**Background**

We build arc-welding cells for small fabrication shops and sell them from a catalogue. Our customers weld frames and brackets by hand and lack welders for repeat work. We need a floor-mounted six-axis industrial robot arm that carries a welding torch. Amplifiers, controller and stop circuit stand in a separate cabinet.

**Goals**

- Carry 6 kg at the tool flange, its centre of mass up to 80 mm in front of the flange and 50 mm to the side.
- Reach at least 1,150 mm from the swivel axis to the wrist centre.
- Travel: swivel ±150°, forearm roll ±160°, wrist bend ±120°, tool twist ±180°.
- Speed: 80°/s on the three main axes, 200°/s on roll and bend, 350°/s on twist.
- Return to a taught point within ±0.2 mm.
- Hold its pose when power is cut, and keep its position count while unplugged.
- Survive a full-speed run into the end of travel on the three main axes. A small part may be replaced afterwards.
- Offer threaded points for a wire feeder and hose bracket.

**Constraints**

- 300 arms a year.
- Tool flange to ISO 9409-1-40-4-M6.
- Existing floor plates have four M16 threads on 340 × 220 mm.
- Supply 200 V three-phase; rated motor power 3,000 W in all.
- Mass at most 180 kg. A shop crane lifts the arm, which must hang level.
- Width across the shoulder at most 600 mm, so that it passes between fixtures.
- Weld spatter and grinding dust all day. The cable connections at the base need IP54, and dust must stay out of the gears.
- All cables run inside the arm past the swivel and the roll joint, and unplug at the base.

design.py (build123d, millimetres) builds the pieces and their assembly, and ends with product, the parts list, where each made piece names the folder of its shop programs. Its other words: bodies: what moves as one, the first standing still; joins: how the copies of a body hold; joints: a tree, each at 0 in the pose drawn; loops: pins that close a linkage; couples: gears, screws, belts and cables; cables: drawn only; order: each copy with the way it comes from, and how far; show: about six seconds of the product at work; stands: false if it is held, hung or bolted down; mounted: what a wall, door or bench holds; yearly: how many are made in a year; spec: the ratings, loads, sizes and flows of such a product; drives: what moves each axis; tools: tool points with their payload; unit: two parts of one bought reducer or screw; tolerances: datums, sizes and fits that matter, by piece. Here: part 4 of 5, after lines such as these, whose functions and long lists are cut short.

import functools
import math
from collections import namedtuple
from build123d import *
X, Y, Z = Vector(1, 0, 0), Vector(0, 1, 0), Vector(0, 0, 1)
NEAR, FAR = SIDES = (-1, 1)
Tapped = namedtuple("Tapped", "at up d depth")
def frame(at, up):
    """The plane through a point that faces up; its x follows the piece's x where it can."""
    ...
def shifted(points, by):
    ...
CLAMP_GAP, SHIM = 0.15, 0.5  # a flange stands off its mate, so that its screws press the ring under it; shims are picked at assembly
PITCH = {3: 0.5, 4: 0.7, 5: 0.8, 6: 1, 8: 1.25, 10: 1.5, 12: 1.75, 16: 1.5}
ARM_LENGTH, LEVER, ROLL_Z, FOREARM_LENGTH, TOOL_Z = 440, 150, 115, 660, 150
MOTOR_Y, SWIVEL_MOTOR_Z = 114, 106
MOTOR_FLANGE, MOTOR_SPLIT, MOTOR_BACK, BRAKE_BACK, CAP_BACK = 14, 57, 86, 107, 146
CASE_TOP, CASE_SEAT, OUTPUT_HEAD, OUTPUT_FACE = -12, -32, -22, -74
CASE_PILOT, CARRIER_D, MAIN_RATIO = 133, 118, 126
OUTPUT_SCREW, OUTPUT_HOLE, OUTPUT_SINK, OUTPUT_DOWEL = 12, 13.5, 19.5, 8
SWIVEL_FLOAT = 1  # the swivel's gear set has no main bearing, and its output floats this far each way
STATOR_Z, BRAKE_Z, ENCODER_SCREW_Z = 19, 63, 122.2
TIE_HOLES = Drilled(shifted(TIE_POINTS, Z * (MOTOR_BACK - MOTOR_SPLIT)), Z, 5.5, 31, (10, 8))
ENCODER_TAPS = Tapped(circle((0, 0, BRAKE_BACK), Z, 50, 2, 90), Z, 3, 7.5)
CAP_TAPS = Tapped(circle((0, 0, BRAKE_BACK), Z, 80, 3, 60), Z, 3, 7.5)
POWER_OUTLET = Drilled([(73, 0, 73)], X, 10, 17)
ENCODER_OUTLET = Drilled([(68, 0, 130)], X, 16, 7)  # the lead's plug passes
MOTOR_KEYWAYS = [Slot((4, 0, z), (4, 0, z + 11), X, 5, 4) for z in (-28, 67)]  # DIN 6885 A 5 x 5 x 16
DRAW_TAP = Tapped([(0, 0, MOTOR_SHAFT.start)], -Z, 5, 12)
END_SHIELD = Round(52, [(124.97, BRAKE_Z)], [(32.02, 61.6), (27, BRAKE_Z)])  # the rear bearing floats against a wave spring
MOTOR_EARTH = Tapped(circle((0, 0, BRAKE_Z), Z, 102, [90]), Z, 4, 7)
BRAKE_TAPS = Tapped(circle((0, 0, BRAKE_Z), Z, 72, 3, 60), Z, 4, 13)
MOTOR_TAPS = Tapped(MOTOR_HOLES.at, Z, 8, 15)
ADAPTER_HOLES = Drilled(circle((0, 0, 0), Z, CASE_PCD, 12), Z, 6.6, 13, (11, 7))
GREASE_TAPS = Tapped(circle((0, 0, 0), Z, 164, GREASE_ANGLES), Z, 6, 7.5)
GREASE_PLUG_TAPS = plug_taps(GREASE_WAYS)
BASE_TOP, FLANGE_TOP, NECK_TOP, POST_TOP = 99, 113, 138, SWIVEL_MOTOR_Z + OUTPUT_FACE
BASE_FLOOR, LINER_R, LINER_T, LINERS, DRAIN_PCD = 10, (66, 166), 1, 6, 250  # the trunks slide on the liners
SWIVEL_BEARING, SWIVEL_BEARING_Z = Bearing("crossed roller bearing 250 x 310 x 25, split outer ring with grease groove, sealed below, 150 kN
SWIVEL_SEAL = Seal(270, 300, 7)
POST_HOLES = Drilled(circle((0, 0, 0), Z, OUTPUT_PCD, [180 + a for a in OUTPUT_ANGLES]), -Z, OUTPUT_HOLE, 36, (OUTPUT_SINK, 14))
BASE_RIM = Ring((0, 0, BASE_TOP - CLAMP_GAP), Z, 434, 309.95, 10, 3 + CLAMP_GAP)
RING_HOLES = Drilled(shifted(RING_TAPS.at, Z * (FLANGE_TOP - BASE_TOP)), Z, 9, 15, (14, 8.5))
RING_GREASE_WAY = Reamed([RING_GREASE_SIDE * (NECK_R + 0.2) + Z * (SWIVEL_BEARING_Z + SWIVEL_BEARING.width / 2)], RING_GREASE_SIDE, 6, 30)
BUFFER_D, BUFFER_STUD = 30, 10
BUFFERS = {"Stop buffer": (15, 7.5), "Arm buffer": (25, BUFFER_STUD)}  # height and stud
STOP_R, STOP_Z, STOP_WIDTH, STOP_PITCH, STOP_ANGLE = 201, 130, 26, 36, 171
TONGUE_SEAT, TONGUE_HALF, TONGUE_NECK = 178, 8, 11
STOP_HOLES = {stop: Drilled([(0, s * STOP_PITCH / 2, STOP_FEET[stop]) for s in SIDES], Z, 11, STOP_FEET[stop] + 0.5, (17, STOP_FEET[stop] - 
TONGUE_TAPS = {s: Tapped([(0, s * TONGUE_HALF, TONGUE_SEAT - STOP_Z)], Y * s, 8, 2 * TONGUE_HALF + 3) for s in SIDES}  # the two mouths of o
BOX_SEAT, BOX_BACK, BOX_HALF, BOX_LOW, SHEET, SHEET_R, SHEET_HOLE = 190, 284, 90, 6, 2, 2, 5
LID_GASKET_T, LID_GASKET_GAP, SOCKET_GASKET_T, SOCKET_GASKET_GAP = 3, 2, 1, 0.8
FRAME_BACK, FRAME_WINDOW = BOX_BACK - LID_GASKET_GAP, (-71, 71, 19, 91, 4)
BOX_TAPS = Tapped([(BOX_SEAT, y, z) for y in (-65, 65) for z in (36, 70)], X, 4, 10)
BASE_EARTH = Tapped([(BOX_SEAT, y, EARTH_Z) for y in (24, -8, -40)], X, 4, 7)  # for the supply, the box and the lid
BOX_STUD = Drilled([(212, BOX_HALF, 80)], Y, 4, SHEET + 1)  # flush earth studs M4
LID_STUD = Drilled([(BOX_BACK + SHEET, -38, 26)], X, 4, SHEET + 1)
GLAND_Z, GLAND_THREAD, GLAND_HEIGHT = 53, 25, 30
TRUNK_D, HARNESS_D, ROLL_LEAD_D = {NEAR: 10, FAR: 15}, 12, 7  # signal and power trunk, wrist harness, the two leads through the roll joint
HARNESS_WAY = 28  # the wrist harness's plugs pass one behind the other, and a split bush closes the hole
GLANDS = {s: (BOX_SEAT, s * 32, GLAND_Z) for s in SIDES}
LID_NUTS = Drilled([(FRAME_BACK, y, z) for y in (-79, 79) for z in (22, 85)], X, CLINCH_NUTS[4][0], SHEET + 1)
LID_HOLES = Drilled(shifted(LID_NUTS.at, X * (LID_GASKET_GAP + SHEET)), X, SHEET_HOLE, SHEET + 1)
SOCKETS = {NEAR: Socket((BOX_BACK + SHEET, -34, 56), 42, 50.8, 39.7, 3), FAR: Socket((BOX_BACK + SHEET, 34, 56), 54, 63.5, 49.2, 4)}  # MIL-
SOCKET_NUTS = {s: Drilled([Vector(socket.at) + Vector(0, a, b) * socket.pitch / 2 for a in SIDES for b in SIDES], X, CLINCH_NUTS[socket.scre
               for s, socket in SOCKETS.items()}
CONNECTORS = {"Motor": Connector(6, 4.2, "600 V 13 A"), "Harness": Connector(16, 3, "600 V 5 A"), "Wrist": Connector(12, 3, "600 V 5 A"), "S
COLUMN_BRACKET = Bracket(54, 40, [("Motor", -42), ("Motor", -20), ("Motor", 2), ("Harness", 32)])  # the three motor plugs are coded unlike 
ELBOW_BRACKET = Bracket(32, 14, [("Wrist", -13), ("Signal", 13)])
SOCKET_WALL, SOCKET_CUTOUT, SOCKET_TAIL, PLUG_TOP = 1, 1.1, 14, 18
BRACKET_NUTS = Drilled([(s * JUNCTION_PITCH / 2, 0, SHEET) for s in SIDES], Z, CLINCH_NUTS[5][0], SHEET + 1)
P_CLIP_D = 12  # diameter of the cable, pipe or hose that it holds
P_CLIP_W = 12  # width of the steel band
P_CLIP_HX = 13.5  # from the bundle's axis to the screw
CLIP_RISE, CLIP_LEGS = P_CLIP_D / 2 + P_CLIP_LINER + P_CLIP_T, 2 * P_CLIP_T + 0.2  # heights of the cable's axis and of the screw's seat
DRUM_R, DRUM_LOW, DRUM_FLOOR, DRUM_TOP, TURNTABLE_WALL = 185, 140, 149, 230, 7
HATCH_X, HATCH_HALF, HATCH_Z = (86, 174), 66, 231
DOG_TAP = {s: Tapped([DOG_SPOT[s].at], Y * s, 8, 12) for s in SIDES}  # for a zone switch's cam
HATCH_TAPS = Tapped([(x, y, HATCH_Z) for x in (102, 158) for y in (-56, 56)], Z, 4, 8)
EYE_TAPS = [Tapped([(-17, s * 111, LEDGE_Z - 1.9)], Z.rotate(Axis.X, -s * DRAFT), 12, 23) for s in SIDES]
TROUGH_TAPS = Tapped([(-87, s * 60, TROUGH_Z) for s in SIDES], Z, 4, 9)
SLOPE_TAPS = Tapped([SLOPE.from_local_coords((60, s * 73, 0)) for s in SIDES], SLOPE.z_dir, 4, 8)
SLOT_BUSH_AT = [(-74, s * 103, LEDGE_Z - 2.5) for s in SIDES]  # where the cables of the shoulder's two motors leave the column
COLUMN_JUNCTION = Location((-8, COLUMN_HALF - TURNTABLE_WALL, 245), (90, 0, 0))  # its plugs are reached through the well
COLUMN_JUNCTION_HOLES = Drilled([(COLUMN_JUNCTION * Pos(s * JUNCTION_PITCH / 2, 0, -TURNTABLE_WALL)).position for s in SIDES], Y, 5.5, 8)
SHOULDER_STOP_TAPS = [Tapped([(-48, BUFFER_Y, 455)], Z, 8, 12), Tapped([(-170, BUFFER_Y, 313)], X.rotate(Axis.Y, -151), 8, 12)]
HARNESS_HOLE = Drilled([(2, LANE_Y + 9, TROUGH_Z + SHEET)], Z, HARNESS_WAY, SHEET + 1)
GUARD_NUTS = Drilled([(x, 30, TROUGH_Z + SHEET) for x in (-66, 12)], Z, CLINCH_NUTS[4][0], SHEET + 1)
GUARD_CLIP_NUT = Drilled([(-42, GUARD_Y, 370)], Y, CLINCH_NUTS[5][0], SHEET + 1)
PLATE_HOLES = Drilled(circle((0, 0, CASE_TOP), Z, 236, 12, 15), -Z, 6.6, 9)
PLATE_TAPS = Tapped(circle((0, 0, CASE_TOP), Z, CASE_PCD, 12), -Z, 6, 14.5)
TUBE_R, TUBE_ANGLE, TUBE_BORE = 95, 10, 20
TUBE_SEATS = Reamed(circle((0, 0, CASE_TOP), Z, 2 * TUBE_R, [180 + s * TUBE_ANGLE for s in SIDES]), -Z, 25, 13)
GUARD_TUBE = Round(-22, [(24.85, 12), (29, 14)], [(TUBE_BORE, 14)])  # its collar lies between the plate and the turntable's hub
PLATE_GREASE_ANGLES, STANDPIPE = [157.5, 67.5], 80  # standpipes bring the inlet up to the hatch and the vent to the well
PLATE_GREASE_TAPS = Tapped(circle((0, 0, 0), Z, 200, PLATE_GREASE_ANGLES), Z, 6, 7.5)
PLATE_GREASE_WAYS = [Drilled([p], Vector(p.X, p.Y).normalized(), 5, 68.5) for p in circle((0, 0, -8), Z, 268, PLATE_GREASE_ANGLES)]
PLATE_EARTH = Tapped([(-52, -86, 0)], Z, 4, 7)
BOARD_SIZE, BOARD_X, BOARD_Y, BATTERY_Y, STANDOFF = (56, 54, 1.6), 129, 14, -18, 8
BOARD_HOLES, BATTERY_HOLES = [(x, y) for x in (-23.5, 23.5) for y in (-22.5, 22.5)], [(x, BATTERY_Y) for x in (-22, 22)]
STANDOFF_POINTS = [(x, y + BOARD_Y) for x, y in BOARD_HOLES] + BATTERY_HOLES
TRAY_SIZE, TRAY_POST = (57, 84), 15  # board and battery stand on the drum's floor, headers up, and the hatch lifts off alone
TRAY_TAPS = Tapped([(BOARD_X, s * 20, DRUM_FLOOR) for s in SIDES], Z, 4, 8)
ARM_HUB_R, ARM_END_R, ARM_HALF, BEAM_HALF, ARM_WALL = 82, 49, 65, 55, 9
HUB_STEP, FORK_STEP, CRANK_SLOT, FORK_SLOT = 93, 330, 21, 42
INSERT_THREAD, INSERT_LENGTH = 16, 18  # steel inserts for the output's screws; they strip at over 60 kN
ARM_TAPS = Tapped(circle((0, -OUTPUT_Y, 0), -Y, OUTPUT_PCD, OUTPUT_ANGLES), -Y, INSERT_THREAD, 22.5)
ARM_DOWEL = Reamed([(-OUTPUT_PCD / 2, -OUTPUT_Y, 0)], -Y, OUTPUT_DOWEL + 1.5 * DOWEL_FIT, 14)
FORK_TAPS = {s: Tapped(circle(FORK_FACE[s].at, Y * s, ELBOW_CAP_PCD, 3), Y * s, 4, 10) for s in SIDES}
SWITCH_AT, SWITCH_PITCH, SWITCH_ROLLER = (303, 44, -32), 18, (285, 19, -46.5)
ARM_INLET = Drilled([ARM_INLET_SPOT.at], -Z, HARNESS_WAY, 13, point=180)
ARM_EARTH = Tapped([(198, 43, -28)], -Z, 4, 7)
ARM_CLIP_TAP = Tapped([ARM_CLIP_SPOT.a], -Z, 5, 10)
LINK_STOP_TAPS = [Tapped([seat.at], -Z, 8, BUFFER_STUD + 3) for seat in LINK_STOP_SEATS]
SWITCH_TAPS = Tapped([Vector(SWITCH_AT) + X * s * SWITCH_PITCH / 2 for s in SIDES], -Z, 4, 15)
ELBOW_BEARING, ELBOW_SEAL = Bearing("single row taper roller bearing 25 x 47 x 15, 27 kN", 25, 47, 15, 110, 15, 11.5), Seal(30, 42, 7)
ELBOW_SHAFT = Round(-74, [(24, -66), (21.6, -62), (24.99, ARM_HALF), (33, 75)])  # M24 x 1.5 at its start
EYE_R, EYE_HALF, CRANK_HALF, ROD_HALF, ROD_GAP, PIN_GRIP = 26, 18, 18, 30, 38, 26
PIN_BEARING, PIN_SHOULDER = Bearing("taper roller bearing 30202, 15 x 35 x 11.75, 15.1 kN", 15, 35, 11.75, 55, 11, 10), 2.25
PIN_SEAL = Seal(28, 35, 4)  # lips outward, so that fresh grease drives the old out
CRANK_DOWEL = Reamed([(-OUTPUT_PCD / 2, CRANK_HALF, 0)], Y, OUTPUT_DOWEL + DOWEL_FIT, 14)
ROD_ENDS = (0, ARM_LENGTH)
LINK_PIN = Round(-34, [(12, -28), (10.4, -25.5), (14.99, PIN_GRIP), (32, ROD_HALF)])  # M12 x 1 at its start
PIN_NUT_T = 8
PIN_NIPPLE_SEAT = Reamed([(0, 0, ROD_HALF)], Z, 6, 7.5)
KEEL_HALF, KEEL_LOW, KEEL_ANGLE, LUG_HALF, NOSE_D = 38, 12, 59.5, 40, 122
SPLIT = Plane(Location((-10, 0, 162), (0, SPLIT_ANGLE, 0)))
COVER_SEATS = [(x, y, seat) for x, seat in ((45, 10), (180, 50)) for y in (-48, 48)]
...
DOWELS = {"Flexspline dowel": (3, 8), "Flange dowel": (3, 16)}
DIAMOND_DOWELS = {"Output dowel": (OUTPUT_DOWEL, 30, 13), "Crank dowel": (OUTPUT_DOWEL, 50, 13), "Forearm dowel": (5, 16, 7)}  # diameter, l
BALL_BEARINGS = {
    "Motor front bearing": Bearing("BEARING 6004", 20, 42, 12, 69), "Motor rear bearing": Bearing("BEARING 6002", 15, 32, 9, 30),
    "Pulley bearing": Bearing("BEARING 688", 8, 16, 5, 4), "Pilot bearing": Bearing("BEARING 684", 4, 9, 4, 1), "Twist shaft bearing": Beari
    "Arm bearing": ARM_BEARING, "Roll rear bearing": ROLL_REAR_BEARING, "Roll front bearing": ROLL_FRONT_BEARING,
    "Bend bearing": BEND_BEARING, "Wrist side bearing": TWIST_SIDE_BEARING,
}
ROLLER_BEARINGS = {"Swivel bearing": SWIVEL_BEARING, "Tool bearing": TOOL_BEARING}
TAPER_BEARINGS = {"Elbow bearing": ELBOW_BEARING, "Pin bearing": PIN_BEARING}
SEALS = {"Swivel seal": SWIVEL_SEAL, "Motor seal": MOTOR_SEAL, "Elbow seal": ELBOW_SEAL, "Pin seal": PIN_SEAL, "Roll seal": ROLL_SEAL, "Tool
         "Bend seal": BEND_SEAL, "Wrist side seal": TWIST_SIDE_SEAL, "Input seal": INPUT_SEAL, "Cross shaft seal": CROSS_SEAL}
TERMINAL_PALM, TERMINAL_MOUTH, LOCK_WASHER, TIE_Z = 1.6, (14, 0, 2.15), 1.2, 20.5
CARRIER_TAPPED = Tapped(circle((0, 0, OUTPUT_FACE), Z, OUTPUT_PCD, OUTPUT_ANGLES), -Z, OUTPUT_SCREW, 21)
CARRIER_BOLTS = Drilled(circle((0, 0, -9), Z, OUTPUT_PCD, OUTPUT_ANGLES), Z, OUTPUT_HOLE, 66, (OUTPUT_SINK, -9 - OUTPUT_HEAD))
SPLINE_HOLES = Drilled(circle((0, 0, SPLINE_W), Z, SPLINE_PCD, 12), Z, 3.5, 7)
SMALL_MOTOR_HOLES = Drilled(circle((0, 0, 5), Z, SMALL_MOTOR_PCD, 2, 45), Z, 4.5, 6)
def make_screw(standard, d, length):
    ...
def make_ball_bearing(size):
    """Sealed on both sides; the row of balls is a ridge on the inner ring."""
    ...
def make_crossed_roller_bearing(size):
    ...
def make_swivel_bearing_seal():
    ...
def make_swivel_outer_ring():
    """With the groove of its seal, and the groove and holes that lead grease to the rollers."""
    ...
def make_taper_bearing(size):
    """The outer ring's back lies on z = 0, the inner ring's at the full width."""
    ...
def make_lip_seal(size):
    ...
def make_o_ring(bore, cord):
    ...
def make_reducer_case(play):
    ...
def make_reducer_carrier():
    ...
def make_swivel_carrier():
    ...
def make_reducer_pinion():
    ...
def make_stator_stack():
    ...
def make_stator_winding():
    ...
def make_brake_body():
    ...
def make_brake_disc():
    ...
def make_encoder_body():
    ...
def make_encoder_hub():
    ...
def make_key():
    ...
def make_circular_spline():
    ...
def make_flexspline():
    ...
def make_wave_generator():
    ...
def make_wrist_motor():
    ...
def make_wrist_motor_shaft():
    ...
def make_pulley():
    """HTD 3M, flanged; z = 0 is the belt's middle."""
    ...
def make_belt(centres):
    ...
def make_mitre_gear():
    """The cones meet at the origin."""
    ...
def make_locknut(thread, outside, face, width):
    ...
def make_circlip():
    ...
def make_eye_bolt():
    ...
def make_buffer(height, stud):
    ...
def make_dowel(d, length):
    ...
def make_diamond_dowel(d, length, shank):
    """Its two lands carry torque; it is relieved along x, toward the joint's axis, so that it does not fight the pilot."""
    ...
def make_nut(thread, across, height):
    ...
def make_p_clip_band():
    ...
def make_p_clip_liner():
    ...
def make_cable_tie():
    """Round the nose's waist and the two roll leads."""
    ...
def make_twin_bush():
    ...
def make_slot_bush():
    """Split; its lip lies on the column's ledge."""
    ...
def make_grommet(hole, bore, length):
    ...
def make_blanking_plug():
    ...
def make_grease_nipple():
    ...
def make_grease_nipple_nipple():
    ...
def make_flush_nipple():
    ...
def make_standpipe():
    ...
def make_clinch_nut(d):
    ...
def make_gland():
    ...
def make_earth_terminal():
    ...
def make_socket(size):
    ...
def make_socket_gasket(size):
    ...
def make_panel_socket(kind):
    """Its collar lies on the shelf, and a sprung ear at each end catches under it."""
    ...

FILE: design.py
def make_plug(kind):
    body = plug_section(kind)
    y = body.bounding_box().min.Y
    with BuildPart() as plug:
        extrude(Plane.XY.offset(-4) * body, PLUG_TOP + 4)
        with BuildSketch(Plane.YZ):  # the latch
            add([panel(y - 2.5, y, 10, 12), panel(y - 2.5, y - 1.3, 3, PLUG_TOP - 1)])
        extrude(amount=2, both=True)
    return plug.part


def make_tray_post():
    with BuildPart() as post:
        with BuildSketch():
            RegularPolygon(3.5, 6, major_radius=False)
        extrude(amount=TRAY_POST)
        add(tube(4, 0, -6, 0))
        machine(Tapped([(0, 0, TRAY_POST)], Z, 4, 8))
    return post.part


def make_limit_switch():
    x, y, z = Vector(SWITCH_ROLLER) - SWITCH_AT
    with BuildPart() as switch:
        extrude(panel(-15, 15, -9, 9, 2), 10)
        add(tube(4, 0, 8, 11, frame((8, 0, 6), Y)))
        extrude(Plane.XZ.offset(-12) * outline((8, 6, 3), (x, -z, 2.5)), 2)
        add([tube(3, 0, 11, -y, frame((x, 0, -z), Y)), tube(10, 0, -y - 6, 6 - y, frame((x, 0, -z), Y))])
        with Locations([(s * SWITCH_PITCH / 2, 0) for s in SIDES]):
            Hole(2.2)
    return switch.part


def make_battery():
    with BuildPart() as pack:
        extrude(panel(-27, 27, -23, 4, 2), BOARD_SIZE[2])
        extrude(panel(-27, 27, -23, -6, 2), -16)
        with Locations([(x, 0) for x, _ in BATTERY_HOLES]):
            Hole(1.7)
    return pack.part


# ---------------------------------------------------------------- assembly
FLIP = Rot(180, 0, 0)
BELT_SIDE = {s: FOREARM * OUTWARD[s] for s in SIDES}
ROLL_SET, BEND_SET, TWIST_SET = WAVE_SETS = [ROLL * Pos(0, 0, ROLL_SEAT) * FLIP, BELT_SIDE[NEAR] * Pos(0, 0, BEND_SEAT), WRIST * Pos(0, 0, TWIST_SEAT) * FLIP]
GENERATORS = [ROLL_SET * Rot(0, 0, -45), BELT_SIDE[NEAR] * Pos(0, 0, BEND_GENERATOR_Z) * FLIP, TWIST_SET]
BEND_OUTPUT = WRIST * OUTWARD[NEAR]
CUPS = [ROLL_SET, BEND_OUTPUT * Pos(0, 0, BEND_SEAT), TWIST_SET]
CUP_FLOORS = [place * Pos(0, 0, CUP_BOSS - CUP_DEPTH) for place in CUPS]
MOTOR_PLATES = [BELT_SIDE[s] * Pos(MOTOR_X[s], 0, FOREARM_HALF) for s in SIDES]
WRIST_MOTORS = [place * FLIP * Rot(0, 0, 90) for place in (ROLL * Pos(0, 0, ROLL_MOTOR_Z), *MOTOR_PLATES)]
WRIST_MOTOR_SHAFTS = [place * Rot(0, 0, turn) for place, turn in zip(WRIST_MOTORS, (-135, -90, -90))]
CROSS = WRIST * Rot(0, 10 * 360 / GEAR_TEETH, 0) * OUTWARD[FAR]  # a whole number of teeth from the wrist
BELTS = {s: BELT_SIDE[s] * Pos(0, 0, BELT_Y) for s in SIDES}
PULLEYS = [BELTS[NEAR], BELTS[NEAR] * Pos(MOTOR_X[NEAR], 0), CROSS * Pos(0, 0, BELT_Y), BELTS[FAR] * Pos(MOTOR_X[FAR], 0)]
PINS = [link * Pos(LEVER, 0, 0) for link in (CRANK, ELBOW)]
PIN_AXES = [ROD * Pos(x, 0, 0) * OUTWARD[NEAR] for x in ROD_ENDS]
ELBOW_SIDES = [ARM * Pos(ARM_LENGTH, 0, 0) * OUTWARD[s] for s in SIDES]
TRAY = Pos(BOARD_X, 0, DRUM_FLOOR + TRAY_POST)
BOARD = TRAY * Pos(0, BOARD_Y, STANDOFF)
JUNCTIONS = [COLUMN_JUNCTION, ELBOW * JUNCTION_AT]
PLUGS = {name: [wall * place for wall, bracket in zip(JUNCTIONS, (COLUMN_BRACKET, ELBOW_BRACKET)) for kind, place in shelf_places(bracket) if kind == name] for name in CONNECTORS}
BASE_SOCKETS = {s: frame(socket.at, X).location for s, socket in SOCKETS.items()}
FLOOR = Location()
CLIPS = [frame(GUARD_CLIP_NUT.at[0], Y).location * Rot(0, 0, 180), ARM * frame(ARM_CLIP_TAP.at[0], -Z).location * Rot(0, 0, 180)]
STOP_POSTS = [Pos(-STOP_R, 0, BASE_RIM.at[2]), Pos(STOP_R, 0, TONGUE_SEAT) * FLIP]
TUBES = [SWIVEL_DRIVE * Pos(p) for p in TUBE_SEATS.at]
BASE_EARTHS = [frame(p, X).location for p in BASE_EARTH.at]
SCREWED_EARTHS = [BASE_EARTHS[0], SWIVEL_DRIVE * Pos(PLATE_EARTH.at[0]), *[p * Pos(MOTOR_EARTH.at[0]) for p in MAIN_DRIVES],
                  ARM * frame(ARM_EARTH.at[0], -Z).location * Rot(0, 0, 180), *BASE_EARTHS[1:]]
STUD_EARTHS = [frame(stud.at[0], -stud.up).location * Pos(0, 0, SHEET) for stud in (BOX_STUD, LID_STUD)]
EARTHS = SCREWED_EARTHS + STUD_EARTHS


def into(holes, lift, *links):
    """A place over each of these holes, lift above its mouth, on each of the links."""
    return [link * frame(Vector(p) + group.up * lift, group.up).location for link in links for group in listed(holes) for p in group.at]


def radial(place, z, shaft_r=SHAFT_FLAT):
    """The place of a set screw whose tip bears on a shaft."""
    return place * frame((shaft_r + SCREWS["Set screw"][2], 0, z), X).location


if __name__ == "__main__":
    built = functools.cache(lambda make, *sizes: make(*sizes))
    rings = {name: make(size) for table, make in ((BALL_BEARINGS, make_ball_bearing), (ROLLER_BEARINGS, make_crossed_roller_bearing), (TAPER_BEARINGS, make_taper_bearing))
             for name, size in table.items()}
    seats = {
        "Swivel bearing": [Pos(0, 0, SWIVEL_BEARING_Z)],
        "Motor front bearing": [p * Pos(0, 0, 5) for p in MAIN_DRIVES],
        "Motor rear bearing": [p * Pos(0, 0, END_SHIELD.start) for p in MAIN_DRIVES],
        "Arm bearing": [ARM * OUTWARD[FAR] * Pos(0, 0, 24)],
        "Elbow bearing": [p * Pos(0, 0, ARM_HALF - ELBOW_BEARING.width) for p in ELBOW_SIDES],
        "Pin bearing": [p * OUTWARD[s] * Pos(0, 0, PIN_SHOULDER) for p in PINS for s in SIDES],
        "Roll rear bearing": [ROLL * Pos(0, 0, ROLL_REAR_Z)],
        "Roll front bearing": [ROLL * Pos(0, 0, ROLL_FRONT_Z)],
        "Bend bearing": [BELT_SIDE[NEAR] * Pos(0, 0, BEND_CARRIER.start)],
        "Wrist side bearing": [BELT_SIDE[FAR] * Pos(0, 0, TWIST_SIDE_Z)],
        "Pilot bearing": [CUP_FLOORS[1]],
        "Pulley bearing": [BELT_SIDE[s] * Pos(0, 0, z) for s, z in ((NEAR, FOREARM_HALF), (FAR, FOREARM_HALF), (FAR, GEAR_BACK))],
        "Twist shaft bearing": [WRIST * Pos(0, 0, z) for z in (GEAR_BACK, 47)],
        "Tool bearing": [WRIST * Pos(0, 0, TOOL_BEARING_Z)],
    }

    def at(places, make, *sizes):
        return [place * built(make, *sizes) for place in places]

    def screws(name, places):
        return at(places, make_screw, *SCREWS[name])

    def outer(name):
        return [place * rings[name][0] for place in seats[name]]

    def inner(name):
        return [place * rings[name][1] for place in seats[name]]

    outputs = [SWIVEL_DRIVE, ARM * OUTWARD[NEAR] * Pos(0, 0, MOTOR_Y), CRANK * OUTWARD[FAR] * Pos(0, 0, MOTOR_Y)]
    gears = [WRIST, CROSS]
    set_screws = ([radial(p, ENCODER_SCREW_Z, 4) for p in MAIN_DRIVES] + [radial(p, SET_SCREW_Z) for p in GENERATORS]
                  + [radial(p, GEAR_SCREW_Z) for p in gears] + [radial(p, 0) for p in PULLEYS])
    grease_holes, standpipes = into(GREASE_TAPS, 0, *CHEEK_DRIVES), into(PLATE_GREASE_TAPS, 0, SWIVEL_DRIVE)
    plugged_ways = [(GREASE_PLUG_TAPS, *CHEEK_DRIVES), (TWIST_PLUG_TAPS, WRIST), (MOUNT_GREASE_TAPS, ROLL), (MITRE_PLUG_TAPS, WRIST), (BEND_GREASE_TAPS, BELT_SIDE[NEAR]),
                    (MOUNT_PLUG_TAPS, ROLL)]
    over_tray = TRAY * Pos(0, 0, STANDOFF + BOARD_SIZE[2])
    clip_loops = [p * Pos(0, P_CLIP_HX) * Rot(0, 0, -90) for p in CLIPS]

    assembly = Compound(children=[
        FLOOR * make_base(),  # Base-1
        FLOOR * make_flange_ring(),  # Flange ring-1
        *screws("Ring screw", into(RING_HOLES, -RING_HOLES.sink[1], FLOOR)),  # Ring screw
        *at([Rot(0, 0, 360 * k / LINERS) * Pos(0, 0, BASE_FLOOR) for k in range(LINERS)], make_floor_liner),  # Floor liner
        STOP_POSTS[0] * make_stop_block(),  # Stop block-1
        STOP_POSTS[1] * make_stop_tongue(),  # Stop tongue-1
        *screws("Stop screw", [p for post, holes in zip(STOP_POSTS, STOP_HOLES.values()) for p in into(holes, -holes.sink[1], post)]),  # Stop screw
        *screws("Dog screw", into(DOG_TAP, 0, FLOOR)),  # Dog screw
        FLOOR * make_connector_box(),  # Connector box-1
        FLOOR * make_box_frame(),  # Box frame-1
        frame((BOX_BACK, 0, 0), X).location * make_connector_lid(),  # Connector lid-1
        frame((FRAME_BACK, 0, 0), X).location * make_lid_gasket(),  # Lid gasket-1
        frame((BOX_SEAT, 0, 0), X).location * make_gland_plate(),  # Gland plate-1
        *at([frame(p, -X).location for p in GLANDS.values()], make_gland),  # Cable gland
        *at([frame(p, X).location for p in shifted(GLANDS.values(), X * SHEET)], make_nut, GLAND_THREAD, 32, 6),  # Gland nut
        *screws("Box screw", into(BOX_TAPS, SHEET, FLOOR)),  # Box screw
        *at([p * FLIP for p in into([LID_NUTS, SOCKET_NUTS[FAR], GUARD_NUTS], -SHEET, FLOOR)], make_clinch_nut, 4),  # Lid nut
        *at([p * FLIP for p in into(SOCKET_NUTS[NEAR], -SHEET, FLOOR)], make_clinch_nut, 3),  # Socket nut
        *at(EARTHS, make_earth_terminal),  # Earth terminal
        *at([p * Pos(0, 0, TERMINAL_PALM) for p in EARTHS], tube, 7, 4.1, 0, LOCK_WASHER),  # Earth washer
        *screws("Earth screw", [p * Pos(0, 0, TERMINAL_PALM + LOCK_WASHER) for p in SCREWED_EARTHS]),  # Earth screw
        *at([p * Pos(0, 0, -SHEET) for p in STUD_EARTHS], spun, (0, 0), (2, 0), (2, 9.5), (1.55, 10), (0, 10)),  # Earth stud
        *at([p * Pos(0, 0, TERMINAL_PALM + LOCK_WASHER) for p in STUD_EARTHS], make_nut, 4, 7, 3.2),  # Earth nut
        *screws("Lid screw", into(LID_HOLES, 0, FLOOR) + into(HATCH_TAPS, LID_GASKET_GAP + SHEET, FLOOR)),  # Lid screw
        BASE_SOCKETS[NEAR] * make_socket_gasket(SOCKETS[NEAR]),  # Base socket gasket-1
        BASE_SOCKETS[FAR] * make_socket_gasket(SOCKETS[FAR]),  # Power socket gasket-1
        BASE_SOCKETS[NEAR] * Pos(0, 0, SOCKET_GASKET_GAP) * make_socket(SOCKETS[NEAR]),  # Base socket-1
        BASE_SOCKETS[FAR] * Pos(0, 0, SOCKET_GASKET_GAP) * make_socket(SOCKETS[FAR]),  # Power socket-1
        *screws("Socket screw", into(SOCKET_NUTS[NEAR], SOCKET_GASKET_GAP + 3, FLOOR)),  # Socket screw
        *screws("Power socket screw", into(SOCKET_NUTS[FAR], SOCKET_GASKET_GAP + 3, FLOOR)),  # Power socket screw
        *at(seats["Swivel bearing"], make_swivel_outer_ring),  # Swivel bearing outer ring
        *at(seats["Swivel bearing"], make_swivel_bearing_seal),  # Swivel bearing seal
        *inner("Swivel bearing"),  # Swivel bearing inner ring
        Location((0, 0, NECK_TOP), (180, 0, 0)) * make_lip_seal(SWIVEL_SEAL),  # Swivel seal-1
        FLOOR * make_turntable(),  # Turntable-1
        SWIVEL_DRIVE * make_swivel_plate(),  # Swivel plate-1
        *at(into(PLATE_GREASE_WAYS, -0.2, SWIVEL_DRIVE), tube, 5.04, 0, -5.5, 0),  # Plate plug
        *screws("Plate screw", into(PLATE_HOLES, 0, SWIVEL_DRIVE)),  # Plate screw
        *screws("Swivel case screw", into(PLATE_TAPS, CASE_TOP - CASE_SEAT, SWIVEL_DRIVE)),  # Swivel case screw
        *at(into(ARM_DOWEL, -13.5, ARM), make_diamond_dowel, *DIAMOND_DOWELS["Output dowel"]),  # Output dowel
        *screws("Post screw", into(POST_HOLES, -POST_HOLES.sink[1], FLOOR)),  # Post screw
        *at(TUBES, make_guard_tube),  # Guard tube
        TUBES[0] * Pos(0, 0, GUARD_TUBE.start) * FLIP * make_grommet(TUBE_BORE, TRUNK_D[NEAR], 14),  # Signal trunk bush-1
        TUBES[1] * Pos(0, 0, GUARD_TUBE.start) * FLIP * make_grommet(TUBE_BORE, TRUNK_D[FAR], 14),  # Power trunk bush-1
        *at(into(EYE_TAPS, 0, FLOOR), make_eye_bolt),  # Eye bolt
        *at(into(TONGUE_TAPS, 0, STOP_POSTS[1]), make_buffer, *BUFFERS["Stop buffer"]),  # Stop buffer
        *at(into(SHOULDER_STOP_TAPS, 0, FLOOR) + into(LINK_STOP_TAPS, 0, ARM), make_buffer, *BUFFERS["Arm buffer"]),  # Arm buffer
        *at(into(HARNESS_HOLE, 0, FLOOR) + into(ARM_INLET, 0, ARM) + into(HOUSING_INLET, 0, ELBOW), make_grommet, HARNESS_HOLE.d, HARNESS_D, 7),  # Grommet
        *at(into(POWER_OUTLET, 0, *MAIN_DRIVES), make_grommet, POWER_OUTLET.d, 7, 13),  # Power lead bush
        *at(into(ENCODER_OUTLET, 0, *MAIN_DRIVES), make_grommet, ENCODER_OUTLET.d, 5, 5),  # Encoder lead bush
        *at([Pos(p) for p in SLOT_BUSH_AT], make_slot_bush),  # Slot bush
        JUNCTIONS[0] * make_column_bracket(),  # Column bracket-1
        JUNCTIONS[1] * make_elbow_bracket(),  # Elbow bracket-1

        *at(into(BRACKET_NUTS, 0, *JUNCTIONS), make_clinch_nut, 5),  # Bracket nut
        *at(PLUGS["Motor"], make_panel_socket, "Motor"),  # Motor socket
        *at(PLUGS["Motor"], make_plug, "Motor"),  # Motor plug
        *at(PLUGS["Harness"], make_panel_socket, "Harness"),  # Harness socket
        *at(PLUGS["Harness"], make_plug, "Harness"),  # Harness plug
        *at(PLUGS["Wrist"], make_panel_socket, "Wrist"),  # Wrist socket
        *at(PLUGS["Wrist"], make_plug, "Wrist"),  # Wrist plug
        *at(PLUGS["Signal"], make_panel_socket, "Signal"),  # Signal socket
        *at(PLUGS["Signal"], make_plug, "Signal"),  # Signal plug
        *screws("Junction screw", into(COLUMN_JUNCTION_HOLES, 0, FLOOR) + into(JUNCTION_HOLES, 0, ELBOW)),  # Junction screw
        Location((0, 0, HATCH_Z)) * make_hatch_gasket(),  # Hatch gasket-1
        Location((0, 0, HATCH_Z + LID_GASKET_GAP)) * make_hatch(),  # Hatch-1
        FLOOR * make_trough_cover(),  # Trough cover-1
        FLOOR * make_harness_guard(),  # Harness guard-1
        *at(clip_loops, make_p_clip_band),  # Harness clip
        *at(clip_loops, make_p_clip_liner),  # Harness clip liner
        *screws("Clip screw", [p * Pos(0, 0, CLIP_LEGS) for p in CLIPS]),  # Clip screw
        CLIPS[0] * Pos(0, 0, -SHEET) * FLIP * make_clinch_nut(5),  # Clip nut-1
        *screws("Hatch screw", into([TROUGH_TAPS, SLOPE_TAPS, GUARD_NUTS], SHEET, FLOOR) + into(TRAY_TAPS, TRAY_POST + SHEET, FLOOR)),  # Hatch screw
        *at(into(TRAY_TAPS, 0, FLOOR), make_tray_post),  # Tray post
        TRAY * make_board_tray(),  # Board tray-1
        *at([TRAY * Pos(p) for p in STANDOFF_POINTS], tube, 4.2, 3, 0, STANDOFF),  # Standoff
        BOARD * make_battery_board(),  # Battery board-1
        over_tray * Pos(0, BATTERY_Y) * Rot(0, 180, 0) * make_battery(),  # Encoder battery-1
        *screws("Board screw", [over_tray * Pos(p) for p in STANDOFF_POINTS]),  # Board screw
        SWIVEL_DRIVE * make_reducer_case(SWIVEL_FLOAT),  # Swivel reducer case-1
        SWIVEL_DRIVE * make_swivel_carrier(),  # Swivel reducer output-1
        SWIVEL_DRIVE * make_reducer_pinion(),  # Swivel reducer pinion-1
        *at(CHEEK_DRIVES, make_reducer_case, 0.05),  # Reducer case
        *at(outputs[1:], make_reducer_carrier),  # Reducer output
        *at(outputs, tube, 26, 0, -69, -62.5),  # Reducer end cap
        *at(CHEEK_DRIVES, make_reducer_pinion),  # Reducer pinion
        *at([p * Pos(0, 0, CASE_TOP - 0.575) for p in MAIN_DRIVES], make_o_ring, CASE_PILOT, 1.5),  # Reducer O-ring
        *at([p * Pos(0, 0, -0.75) for p in MAIN_DRIVES], make_o_ring, 110, 2),  # Motor O-ring
        *at(CHEEK_DRIVES, make_motor_adapter),  # Motor adapter
        *screws("Case screw", into(ADAPTER_HOLES, -ADAPTER_HOLES.sink[1], *CHEEK_DRIVES)),  # Case screw
        *at(grease_holes[::2], make_grease_nipple),  # Grease nipple
        *at(standpipes, make_standpipe),  # Standpipe
        standpipes[0] * Pos(0, 0, STANDPIPE) * Rot(0, 0, 210) * make_grease_nipple_nipple(),  # Angled nipple-1
        *at(into(RING_GREASE_WAY, -0.2, FLOOR) + into(PIN_NIPPLE_SEAT, 0, *PIN_AXES), make_flush_nipple),  # Flush nipple
        *screws("Vent plug", [*grease_holes[1::2], standpipes[1] * Pos(0, 0, STANDPIPE)]),  # Vent plug
        *screws("Grease way plug", [p for taps, *links in plugged_ways for p in into(taps, -0.2, *links)]),  # Grease way plug
        *at(MAIN_DRIVES, make_motor_housing),  # Motor housing
        *screws("Motor screw", into(MOTOR_TAPS, MOTOR_FLANGE, *MAIN_DRIVES)),  # Motor screw
        *at(MAIN_DRIVES, make_stator_stack),  # Stator
        *at(MAIN_DRIVES, make_stator_winding),  # Stator winding
        *at(MAIN_DRIVES, tube, 85.8, 72, STATOR_Z, STATOR_Z + 25),  # Rotor
        *at(MAIN_DRIVES, make_rotor_hub),  # Rotor hub
        *at(MAIN_DRIVES, make_motor_shaft),  # Motor shaft
        *at([p * Pos((Vector(way.a) + way.b) / 2) for p in MAIN_DRIVES for way in MOTOR_KEYWAYS], make_key),  # Key
        *screws("Draw screw", into(DRAW_TAP, 16, *MAIN_DRIVES)),  # Draw screw
        *outer("Motor front bearing"),  # Motor front bearing outer ring
        *inner("Motor front bearing"),  # Motor front bearing inner ring
        *outer("Motor rear bearing"),  # Motor rear bearing outer ring
        *inner("Motor rear bearing"),  # Motor rear bearing inner ring
        *at([p * Pos(0, 0, 2) * FLIP for p in MAIN_DRIVES], make_lip_seal, SEALS["Motor seal"]),  # Motor seal
        *at(MAIN_DRIVES, tube, 31.5, 26, 61, END_SHIELD.inside[0][1]),  # Wave washer
        *at(MAIN_DRIVES, make_end_shield),  # End shield
        *at(MAIN_DRIVES, make_brake_body),  # Brake body
        *at(MAIN_DRIVES, make_brake_disc),  # Brake disc
        *screws("Brake screw", into(BRAKE_TAPS, 32, *MAIN_DRIVES)),  # Brake screw
        *at(MAIN_DRIVES, make_motor_cover),  # Motor cover
        *screws("Tie screw", into(TIE_HOLES, -TIE_HOLES.sink[1], *MAIN_DRIVES)),  # Tie screw
        *at(MAIN_DRIVES, make_encoder_body),  # Encoder
        *at(MAIN_DRIVES, make_encoder_hub),  # Encoder hub
        *screws("Encoder screw", into(ENCODER_TAPS, 3, *MAIN_DRIVES)),  # Encoder screw
        *at(MAIN_DRIVES, make_encoder_cap),  # Encoder cap
        *screws("Encoder cap screw", into(CAP_TAPS, 4, *MAIN_DRIVES)),  # Encoder cap screw
        ARM * make_lower_arm(),  # Lower arm-1
        *at(into(ARM_TAPS, -0.3, ARM), tube, INSERT_THREAD, OUTPUT_SCREW, -INSERT_LENGTH, 0),  # Thread insert
        *screws("Arm screw", into(CARRIER_BOLTS, -CARRIER_BOLTS.sink[1], outputs[1])),  # Arm screw
        *outer("Arm bearing"),  # Arm bearing outer ring
        *inner("Arm bearing"),  # Arm bearing inner ring
        ARM * Location(SWITCH_AT, (180, 0, 0)) * make_limit_switch(),  # Limit switch-1
        *screws("Switch screw", into(SWITCH_TAPS, 10, ARM)),  # Switch screw
        CRANK * make_crank(),  # Crank-1
        CRANK * OUTWARD[FAR] * make_crank_spacer(),  # Crank spacer-1
        *screws("Crank screw", into(CARRIER_BOLTS, -CARRIER_BOLTS.sink[1], outputs[2])),  # Crank screw
        *at(into(CRANK_DOWEL, -13.5, CRANK), make_diamond_dowel, *DIAMOND_DOWELS["Crank dowel"]),  # Crank dowel
        ROD * make_link_rod(),  # Link rod-1
        *at(PIN_AXES, make_link_pin),  # Link pin
        *at([p * FLIP * Pos(0, 0, PIN_GRIP) for p in PIN_AXES], make_pin_nut),  # Pin nut
        *outer("Pin bearing"),  # Pin bearing outer ring
        *inner("Pin bearing"),  # Pin bearing inner ring
        *at(PIN_AXES, make_pin_spacer),  # Pin spacer
        *at([p * OUTWARD[s] for p in PINS for s in SIDES], make_pin_collar),  # Pin collar
        *at([p * OUTWARD[s] * Pos(0, 0, EYE_HALF - PIN_SEAL.width) for p in PINS for s in SIDES], make_lip_seal, PIN_SEAL),  # Pin seal
        ELBOW * OUTWARD[FAR] * make_elbow_shaft(),  # Elbow shaft-1
        *at([p * Pos(0, 0, LUG_HALF) for p in ELBOW_SIDES], make_elbow_spacer),  # Elbow spacer
        *outer("Elbow bearing"),  # Elbow bearing outer ring
        *inner("Elbow bearing"),  # Elbow bearing inner ring
        *at([p * Pos(0, 0, FORK_SLOT + 0.5) for p in ELBOW_SIDES], make_lip_seal, ELBOW_SEAL),  # Elbow seal
        ELBOW_SIDES[0] * Pos(0, 0, ARM_HALF) * make_locknut(24, 38, 33, 8),  # Elbow locknut-1
        *at([p * Pos(0, 0, ARM_HALF) for p in ELBOW_SIDES], make_elbow_cap),  # Elbow cap
        *screws("Elbow cap screw", into(FORK_TAPS, 3, ARM)),  # Elbow cap screw
        ELBOW * make_elbow_housing(),  # Elbow housing-1
        ELBOW * SPLIT.location * make_rear_cover(),  # Rear cover-1
        *screws("Rear cover screw", [ELBOW * SPLIT.location * Pos(p) for p in COVER_SEATS[:2]]),  # Rear cover screw
        *screws("Long cover screw", [ELBOW * SPLIT.location * Pos(p) for p in COVER_SEATS[2:]]),  # Long cover screw
        *at([ELBOW * Pos(SIDE_PAD[s].at) * OUTWARD[s] for s in SIDES], make_side_plate),  # Side plate
        *screws("Side plate screw", into(SIDE_TAPS, SIDE_PLATE[2], ELBOW)),  # Side plate screw
        *screws("Blanking screw", into(TOP_TAPS, 0, ELBOW)),  # Blanking screw
        ROLL * make_roll_nose(),  # Roll nose-1
        ROLL * make_spline_seat(),  # Spline seat-1
        *screws("Seat screw", into(SEAT_HOLES, -SEAT_HOLES.sink[1], ROLL)),  # Seat screw
        *screws("Nose screw", into(HOUSING_TAPS, 14, ELBOW)),  # Nose screw
        *at([ROLL, ROLL * Rot(0, 0, 180)], make_nose_cover),  # Nose cover
        *screws("Nose cover screw", into(NOSE_COVER_TAPS, NOSE_COVER_T, ROLL)),  # Nose cover screw
        ROLL * make_roll_shaft(),  # Roll shaft-1
        ROLL * Pos(0, 0, TIE_Z) * make_cable_tie(),  # Cable tie-1
        ROLL * Pos(ROLL_SHAFT_PASSAGE.at) * Pos(0, 0, ROLL_SHAFT_PASSAGE.height) * make_twin_bush(),  # Twin bush-1
        *outer("Roll rear bearing"),  # Roll rear bearing outer ring
        *inner("Roll rear bearing"),  # Roll rear bearing inner ring
        *outer("Roll front bearing"),  # Roll front bearing outer ring
        *inner("Roll front bearing"),  # Roll front bearing inner ring
        seats["Roll rear bearing"][0] * FLIP * make_locknut(40, 58, 47, 9),  # Roll locknut-1
        ROLL * make_seal_cap(),  # Seal cap-1
        ROLL * Pos(0, 0, SEAL_CAP.outside[-1][1]) * FLIP * make_lip_seal(ROLL_SEAL),  # Roll seal-1
        *screws("Seal cap screw", into(SEAL_CAP_HOLES, -SEAL_CAP_HOLES.sink[1], ROLL)),  # Seal cap screw
        ROLL * make_roll_motor_mount(),  # Roll motor mount-1
        *at([ROLL * Pos(0, 0, MOUNT_SEAL_Z), BELT_SIDE[NEAR] * Pos(0, 0, INPUT_FLOOR + INPUT_SEAL.width) * FLIP], make_lip_seal, INPUT_SEAL),  # Input seal
        *screws("Mount screw", into(MOUNT_HOLES, 0, ROLL)),  # Mount screw
        *at(WRIST_MOTORS, make_wrist_motor),  # Wrist motor
        *at(WRIST_MOTOR_SHAFTS, make_wrist_motor_shaft),  # Wrist motor shaft
        *screws("Wrist motor screw", into(SMALL_MOTOR_HOLES, 0, *WRIST_MOTORS)),  # Wrist motor screw
        *at(WAVE_SETS[:2], make_circular_spline),  # Circular spline
        *at(CUPS[:2], make_flexspline),  # Flexspline
        *at(GENERATORS[:2], make_wave_generator),  # Wave generator
        *at([TWIST_SET * Rot(0, 0, 15)], make_circular_spline),  # Twist circular spline
        *at([TWIST_SET], make_flexspline),  # Twist flexspline
        *at([TWIST_SET], make_wave_generator),  # Twist wave generator
        *screws("Spline screw", into(SPLINE_HOLES, 0, ROLL_SET) + into(TWIST_SPLINE_TAPS, SPLINE_W, WRIST)),  # Spline screw
        *at(CUP_FLOORS, make_flexspline_clamp),  # Flexspline clamp
        *screws("Flexspline screw", into(CUP_CLAMP_HOLES, 0, *CUP_FLOORS[:2])),  # Flexspline screw
        *screws("Output screw", into(CUP_CLAMP_HOLES, 0, CUP_FLOORS[2])),  # Output screw
        *at(into(ROLL_CUP_DOWELS, -5, ROLL) + into(BEND_CUP_DOWELS, -5, BEND_OUTPUT), make_dowel, *DOWELS["Flexspline dowel"]),  # Flexspline dowel
        *at(into(FLANGE_CUP_DOWELS, -4.5, WRIST), make_dowel, *DOWELS["Flange dowel"]),  # Flange dowel
        *screws("Set screw", set_screws),  # Set screw
        FOREARM * make_forearm(),  # Forearm-1
        *screws("Forearm screw", into(ROLL_SHAFT_TAPS, 11, ROLL)),  # Forearm screw
        *at(into(ROLL_SHAFT_DOWEL, -7.5, ROLL), make_diamond_dowel, *DIAMOND_DOWELS["Forearm dowel"]),  # Forearm dowel
        FOREARM * frame((THROAT - 1, 0, 0), -X).location * make_blanking_plug(),  # Blanking plug-1
        *at([BELT_SIDE[s] * Pos(0, 0, FOREARM_HALF) for s in SIDES], make_side_cover),  # Side cover
        *screws("Side cover screw", into(SIDE_COVER_TAPS, SIDE_COVER_SEAT, FOREARM)),  # Side cover screw
        *at(MOTOR_PLATES, make_motor_plate),  # Motor plate
        *screws("Tension screw", into(FOREARM_PLATE_TAPS, MOTOR_PLATE[2], FOREARM)),  # Tension screw
        *at(PULLEYS, make_pulley),  # Pulley
        BELTS[NEAR] * make_belt(MOTOR_X[NEAR]),  # Bend belt-1
        BELTS[FAR] * make_belt(MOTOR_X[FAR]),  # Twist belt-1
        BELT_SIDE[NEAR] * make_bend_carrier(),  # Bend carrier-1
        BELT_SIDE[FAR] * make_twist_carrier(),  # Twist carrier-1
        *screws("Carrier screw", into(CARRIER_HOLES, 0, *BELT_SIDE.values())),  # Carrier screw
        BELT_SIDE[NEAR] * make_input_cover(),  # Input cover-1
        *at([BEND_SET * Pos(0, 0, (SPLINE_W + s * (SPLINE_W + SPLINE_RING_SEAT[1])) / 2) for s in SIDES], make_o_ring, *SPLINE_RING),  # Spline O-ring
        BELT_SIDE[NEAR] * Pos(0, 0, WRIST_HALF) * FLIP * make_lip_seal(BEND_SEAL),  # Bend seal-1
        BELT_SIDE[FAR] * Pos(0, 0, WRIST_HALF) * FLIP * make_lip_seal(TWIST_SIDE_SEAL),  # Wrist side seal-1
        BELT_SIDE[FAR] * Pos(0, 0, CROSS_SEAL_Z) * FLIP * make_lip_seal(CROSS_SEAL),  # Cross shaft seal-1
        *screws("Input cover screw", into(INPUT_COVER_HOLES, 0, BELT_SIDE[NEAR])),  # Input cover screw
        BELT_SIDE[NEAR] * make_bend_shaft(),  # Bend shaft-1
        CROSS * make_cross_shaft(),  # Cross shaft-1
        *outer("Pilot bearing"),  # Pilot bearing outer ring
        *inner("Pilot bearing"),  # Pilot bearing inner ring
        *outer("Pulley bearing"),  # Pulley bearing outer ring
        *inner("Pulley bearing"),  # Pulley bearing inner ring
        *outer("Bend bearing"),  # Bend bearing outer ring
        *inner("Bend bearing"),  # Bend bearing inner ring
        *outer("Wrist side bearing"),  # Wrist side bearing outer ring
        *inner("Wrist side bearing"),  # Wrist side bearing inner ring
        seats["Wrist side bearing"][0] * Pos(0, 0, TWIST_SIDE_BEARING.width) * tube(34, 30.1, 0, SHIM),  # Wrist shim-1
        WRIST * make_wrist_body(),  # Wrist body-1
        BEND_OUTPUT * make_bend_hub(),  # Bend hub-1
        *screws("Hub screw", into(BEND_HUB_HOLES, -BEND_HUB_HOLES.sink[1], BEND_OUTPUT)),  # Hub screw
        *at(gears, make_mitre_gear),  # Mitre gear
        WRIST * make_twist_shaft(),  # Twist shaft-1
        *outer("Twist shaft bearing"),  # Twist shaft bearing outer ring
        *inner("Twist shaft bearing"),  # Twist shaft bearing inner ring
        WRIST * Pos(CIRCLIP_GROOVE.at) * Pos(0, 0, -CIRCLIP_GROOVE.width) * make_circlip(),  # Circlip-1
        WRIST * make_wrist_barrel(),  # Wrist barrel-1
        WRIST * make_wrist_nose(),  # Wrist nose-1
        *screws("Barrel screw", into(WRIST_NOSE_HOLES, -WRIST_NOSE_HOLES.sink[1], WRIST)),  # Barrel screw
        *outer("Tool bearing"),  # Tool bearing outer ring
        *inner("Tool bearing"),  # Tool bearing inner ring
        WRIST * Pos(0, 0, WRIST_NOSE_END) * FLIP * make_lip_seal(TOOL_SEAL),  # Tool seal-1
        WRIST * make_output_hub(),  # Output hub-1
        WRIST * make_tool_flange(),  # Tool flange-1
    ])


# ---------------------------------------------------------------- product
CREAM, RED = "#e8d9b5 paint", "#7a1c18 paint"
IRON, A356, C45, BAR_ALLOY, DC01 = "cast iron", "aluminium A356", "steel C45", "aluminium 6061-T6", "steel DC01"
MADE = {
    (IRON, CREAM): ["Base", "Flange ring", "Turntable"],
    ("ductile iron", CREAM): ["Crank"],
    (A356, CREAM): ["Lower arm", "Link rod", "Elbow housing", "Rear cover", "Forearm", "Side cover", "Wrist body"],
    (A356, RED): ["Motor housing", "Motor cover", "Encoder cap"],
    (DC01, CREAM): ["Connector box", "Box frame", "Gland plate", "Connector lid", "Hatch", "Trough cover", "Harness guard", "Side plate", "Nose cover"],
    (DC01, "zinc steel"): ["Column bracket", "Elbow bracket", "Board tray"],
    ("foam", "black rubber"): ["Lid gasket", "Hatch gasket"],
    ("mild steel S235", CREAM): ["Stop tongue"],
    ("PET", "white plastic"): ["Floor liner"],
    ("mild steel S235", "zinc steel"): ["Motor plate"],
    (BAR_ALLOY, CREAM): ["Motor adapter", "Elbow cap", "Roll nose", "Seal cap", "Wrist barrel", "Wrist nose"],
    (BAR_ALLOY, "aluminium"): ["Spline seat", "Roll motor mount", "Input cover"],
    ("acetal (POM)", "white plastic"): ["Guard tube"],
    (C45, CREAM): ["Pin nut", "Tool flange"],
    ("alloy steel 42CrMo4", CREAM): ["Stop block", "Link pin"],
    ("alloy steel 42CrMo4", "blackened steel"): ["Elbow shaft", "Motor shaft"],
    (C45, "blackened steel"): ["Swivel plate", "Rotor hub", "End shield", "Crank spacer", "Elbow spacer", "Roll shaft", "Flexspline clamp", "Bend carrier",
                               "Twist carrier", "Bend hub", "Bend shaft", "Cross shaft", "Twist shaft", "Output hub", "Pin spacer", "Pin collar"],
    ("FR4", "green plastic"): ["Battery board"],
}


def thread(d, start, end, male=False, pitch=None):
    return {"male": male, "d": d, "pitch": pitch or PITCH[d], "from": list(start), "to": list(end)}


def bought(name, grams, material="steel", finish="steel", *threads, **more):
    return {"bought": name, "grams": grams, "material": material, "finish": finish, **({"threads": list(threads)} if threads else {}), **more}


def set_screw_thread(z, outside):
    return thread(3, (4, 0, z), (outside, 0, z))


def strain_wave_set(names, ratio, torque):
    name = f"strain wave reducer, cup component set 17, {ratio} to 1, {torque} N m"
    return dict(zip(names, (bought(name, 75, "cast iron", "grey steel"), bought(name, 30), bought(name, 45, "steel", "steel", set_screw_thread(SET_SCREW_Z, 9.4)))))


CYCLOIDAL = f"cycloidal reducer size 42 with angular main bearings, {MAIN_RATIO} to 1, 412 N m, tilting moment 1660 N m"
CYCLOIDAL_SET = f"cycloidal reducer size 42, sealed component set without main bearing, {MAIN_RATIO} to 1, 412 N m"
FRAMELESS = "frameless servo motor 115 x 25, bore 72, 4.3 N m, 900 W, wound for 200 V"
BRAKE = "spring-applied holding brake 4 N m, 24 V 20 W, keyed bore 14"
ENCODER = "absolute multi-turn encoder 17 bit, 5 V, battery-backed, bore 8"
SERVO = "AC servo motor 40 frame, 200 V 100 W, 0.32 N m, 3000 rpm, with 24 V brake and absolute encoder"  # 5000 rpm at most; ordered with a shaft 18 long
GLAND = "nylon cable gland M25 x 1.5 with locknut, for cables of 9 to 17 mm"
P_CLIP = f"P-clip {P_CLIP_D} mm, band {P_CLIP_W} wide, rubber-lined steel, M5"

PIECES = {name: {"folder": name.lower().replace(" ", "_"), "material": material, "finish": finish} for (material, finish), names in MADE.items() for name in names}
PIECES["Link pin"]["threads"] = [thread(12, (0, 0, LINK_PIN.start), (0, 0, LINK_PIN.outside[0][1]), True, 1)]
PIECES["Elbow shaft"]["threads"] = [thread(24, (0, 0, ELBOW_SHAFT.start), (0, 0, ELBOW_SHAFT.outside[0][1]), True, 1.5)]
PIECES["Roll shaft"]["threads"] = [thread(40, (0, 0, ROLL_SHAFT.start), (0, 0, ROLL_SHAFT.outside[0][1]), True, 1.5)]
PIECES["Pin nut"]["threads"] = [thread(12, (0, 0, 0), (0, 0, PIN_NUT_T), pitch=1)]
PIECES |= {name: {"bought": f"{standard} M{d}x{length}"} for name, (standard, d, length) in SCREWS.items()}
for painted_over in ("Stop screw", "Dog screw", "Lid screw", "Side plate screw", "Nose cover screw", "Junction screw", "Seal cap screw", "Rear cover screw", "Long cover screw",
                     "Side cover screw", "Elbow cap screw"):
    PIECES[painted_over]["finish"] = CREAM
PIECES |= {f"{name} {ring} ring": bought(size.name, size.grams * share, "bearing steel 100Cr6", "ground steel")
           for table, outer_share in ((BALL_BEARINGS, 0.75), (ROLLER_BEARINGS, 0.5), (TAPER_BEARINGS, 0.35))
           for name, size in table.items() for ring, share in (("outer", outer_share), ("inner", 1 - outer_share))}
PIECES |= {name: bought(f"rotary shaft seal {d} x {big} x {w}, type A, nbr", round((big * big - d * d) * w / 600), "rubber NBR", "black rubber") for name, (d, big, w) in SEALS.items()}
PIECES |= {name: bought(f"hardened dowel pin {d} m6 x {length}, steel, ISO 8734", round(d * d * length / 162, 1), "steel", "ground steel") for name, (d, length) in DOWELS.items()}
PIECES |= {name: bought(f"hardened diamond locating pin {d} x {length}, steel, m6 shank {shank} long", round(d * d * (shank + 0.7 * (length - shank)) / 162, 1), "steel", "ground steel")
           for name, (d, length, shank) in DIAMOND_DOWELS.items()}
PIECES |= {name: bought(f"urethane stop buffer {BUFFER_D} x {height}, 95 Shore A, with M8 stud", height + 8, "rubber", "#e3d3a8 plastic", thread(8, (0, 0, 0), (0, 0, -stud), True))
           for name, (height, stud) in BUFFERS.items()}
PIECES |= {f"{kind} {half}": bought(f"keyed latching crimp connector, {ways} ways in two rows, pitch {pitch}, {rating}, plug and snap-in panel socket", round(ways * pitch / 8), "PA6 V0", "white plastic")
           for kind, (ways, pitch, rating) in CONNECTORS.items() for half in ("socket", "plug")}

PIECES |= strain_wave_set(("Circular spline", "Flexspline", "Wave generator"), BEND_RATIO, 22)
PIECES |= strain_wave_set(("Twist circular spline", "Twist flexspline", "Twist wave generator"), TWIST_RATIO, 16)
PIECES |= {
    "Reducer case": bought(CYCLOIDAL, 2100, "steel", "blackened steel"),
    "Reducer output": bought(CYCLOIDAL, 4100),
    "Reducer pinion": bought(CYCLOIDAL, 100),
    "Swivel reducer case": bought(CYCLOIDAL_SET, 2100, "steel", "blackened steel"),
    "Swivel reducer output": bought(CYCLOIDAL_SET, 4100, "steel", "steel", *[thread(OUTPUT_SCREW, p, p + Z * CARRIER_TAPPED.depth) for p in CARRIER_TAPPED.at]),
    "Swivel reducer pinion": bought(CYCLOIDAL_SET, 100),
    "Swivel bearing seal": bought(SWIVEL_BEARING.name, 7, "rubber NBR", "black rubber"),
    "Reducer end cap": bought("rubber-covered sealing cap 26 x 6.5", 5, "rubber NBR", "black rubber"),  # the output face and its screws are bedded in liquid gasket
    "Reducer O-ring": {"bought": f"ORING {CASE_PILOT}x1.5"},
    "Motor O-ring": {"bought": "ORING 110x2"},
    "Spline O-ring": {"bought": "ORING {}x{}".format(*SPLINE_RING)},
    "Thread insert": bought(f"solid steel thread insert M{OUTPUT_SCREW}, M{INSERT_THREAD} x 1.5 outside, {INSERT_LENGTH} long", 12, "steel", "zinc steel",
                            *[thread(d, (0, 0, 0), (0, 0, -INSERT_LENGTH), d == INSERT_THREAD) for d in (OUTPUT_SCREW, INSERT_THREAD)]),
    "Stator": bought(FRAMELESS, 549, "laminated silicon steel"),
    "Stator winding": bought(FRAMELESS, 370, "copper, potted", "copper"),
    "Rotor": bought(FRAMELESS, 367, "steel ring with neodymium magnets", "nickel"),
    "Brake body": bought(BRAKE, 820, "steel", "zinc steel"),
    "Brake disc": bought(BRAKE, 80, "steel hub, aluminium disc with linings", "blackened steel"),
    "Encoder": bought(ENCODER, 35, "aluminium", "black plastic"),
    "Encoder hub": bought(ENCODER, 15, "steel", "steel", set_screw_thread(ENCODER_SCREW_Z, 10)),
    "Key": bought("round-ended key 5 x 5 x 16 to DIN 6885", 3),
    "Wrist motor": bought(SERVO, 520, "aluminium", "black paint"),
    "Wrist motor shaft": bought(SERVO, 120),
    "Pulley": bought(f"timing pulley HTD 3M, {PULLEY_TEETH} teeth, 9 mm belt, bore 8, without hub", 16, "aluminium 6061", "aluminium", set_screw_thread(0, 12.5)),
    **{name: bought(f"timing belt HTD 3M, 3 mm pitch, 9 wide, endless, {2 * MOTOR_X[s] + PULLEY_TEETH * BELT_PITCH} long", MOTOR_X[s] / 20, "rubber", "black rubber", flexible=True)
       for name, s in (("Bend belt", NEAR), ("Twist belt", FAR))},
    "Mitre gear": bought(f"stock mitre gear, module {GEAR_MODULE}, {GEAR_TEETH} teeth, bore 8, case-hardened", 25, "case-hardening steel 16MnCr5", "steel", set_screw_thread(GEAR_SCREW_Z, 9.5)),
    "Elbow locknut": bought("slotted self-locking shaft nut M24 x 1.5", 35, "steel", "steel", thread(24, (0, 0, 0), (0, 0, 8), pitch=1.5)),
    "Roll locknut": bought("slotted self-locking shaft nut M40 x 1.5", 85, "steel", "steel", thread(40, (0, 0, 0), (0, 0, 9), pitch=1.5)),  # a bar on the shaft's six M6 holds against it
    "Wrist shim": bought(f"precision shim 30.1 x 34 x {SHIM}", 0.8),
    "Wave washer": bought("wave spring washer for a bearing of 32, 80 N, free height 2.2", 1, "spring steel", "blackened steel"),
    "Circlip": bought("bore circlip DIN 472 30 x 1.2, groove 31.4 x 1.3", 2, "spring steel", "blackened steel", flexible=True),
    "Eye bolt": bought("eye bolt DIN580 M12, 340 kg, steel C15E", 180, "steel", CREAM, thread(12, (0, 0, 0), (0, 0, -20.5), True)),
    "Grommet": bought(f"split rubber strain relief bush for a {HARNESS_WAY} mm hole, grips a cable of {HARNESS_D}", 6, "rubber", "black rubber"),
    **{name: bought(f"split rubber strain relief bush for a {TUBE_BORE} mm hole, grips a cable of {TRUNK_D[s]}", 4, "rubber", "black rubber")
       for name, s in (("Signal trunk bush", NEAR), ("Power trunk bush", FAR))},
    "Slot bush": bought("split rubber strain relief bush for a slot of 32 x 18, grips cables of 7 and 5", 7, "rubber", "black rubber"),
    "Twin bush": bought(f"split rubber strain relief bush with sleeve for a {TWIN_D} mm hole, grips two cables of {ROLL_LEAD_D}", 9, "rubber", "black rubber"),
    "Harness clip": bought(P_CLIP, 5.9, "zinc steel", "zinc steel"),
    "Harness clip liner": bought(P_CLIP, 1.3, "rubber", "black rubber", flexible=True),
    "Cable tie": bought("cable tie 4.8 x 370, nylon, 220 N", 2, "PA6", "black plastic", flexible=True),
    "Power lead bush": bought("rubber strain relief bush for a 10 mm hole, bore 7", 1, "rubber", "black rubber"),
    "Encoder lead bush": bought(f"split rubber strain relief bush for a {ENCODER_OUTLET.d} mm hole, bore 5", 2, "rubber", "black rubber"),
    "Blanking plug": bought(f"rubber blanking plug for a {THROAT_WINDOW} mm hole", 16, "rubber", "black rubber"),
    "Plate plug": bought("serrated expanding ball plug 5 x 5.5", 0.7),
    "Grease nipple": bought("flush funnel grease nipple DIN 3405 A, M6", 2, "steel", "zinc steel", thread(6, (0, 0, 0), (0, 0, -5.5), True)),
    "Angled nipple": bought("grease nipple M6, DIN 71412 B, 45 degrees", 6.1, "zinc steel", "zinc steel", thread(6, (0, 0, 0), (0, 0, -5.5), True)),
    "Flush nipple": bought("flush drive-in funnel grease nipple with ribbed shank, 6 x 7", 1.2, "steel", "zinc steel"),
    "Standpipe": bought(f"grease nipple extension M6, {STANDPIPE} long", 39, "steel", "zinc steel", thread(6, (0, 0, 0), (0, 0, -5.5), True), thread(6, (0, 0, STANDPIPE), (0, 0, STANDPIPE - 8))),
    "Base socket": bought("keyed circular panel connector MIL-DTL-5015, shell 28, 26 contacts, 500 V 13 A", 85, "aluminium", "dark grey paint"),  # the encoders' lines
    "Power socket": bought("keyed circular panel connector MIL-DTL-5015, shell 36, 31 contacts, 500 V 23 A", 150, "aluminium", "dark grey paint"),
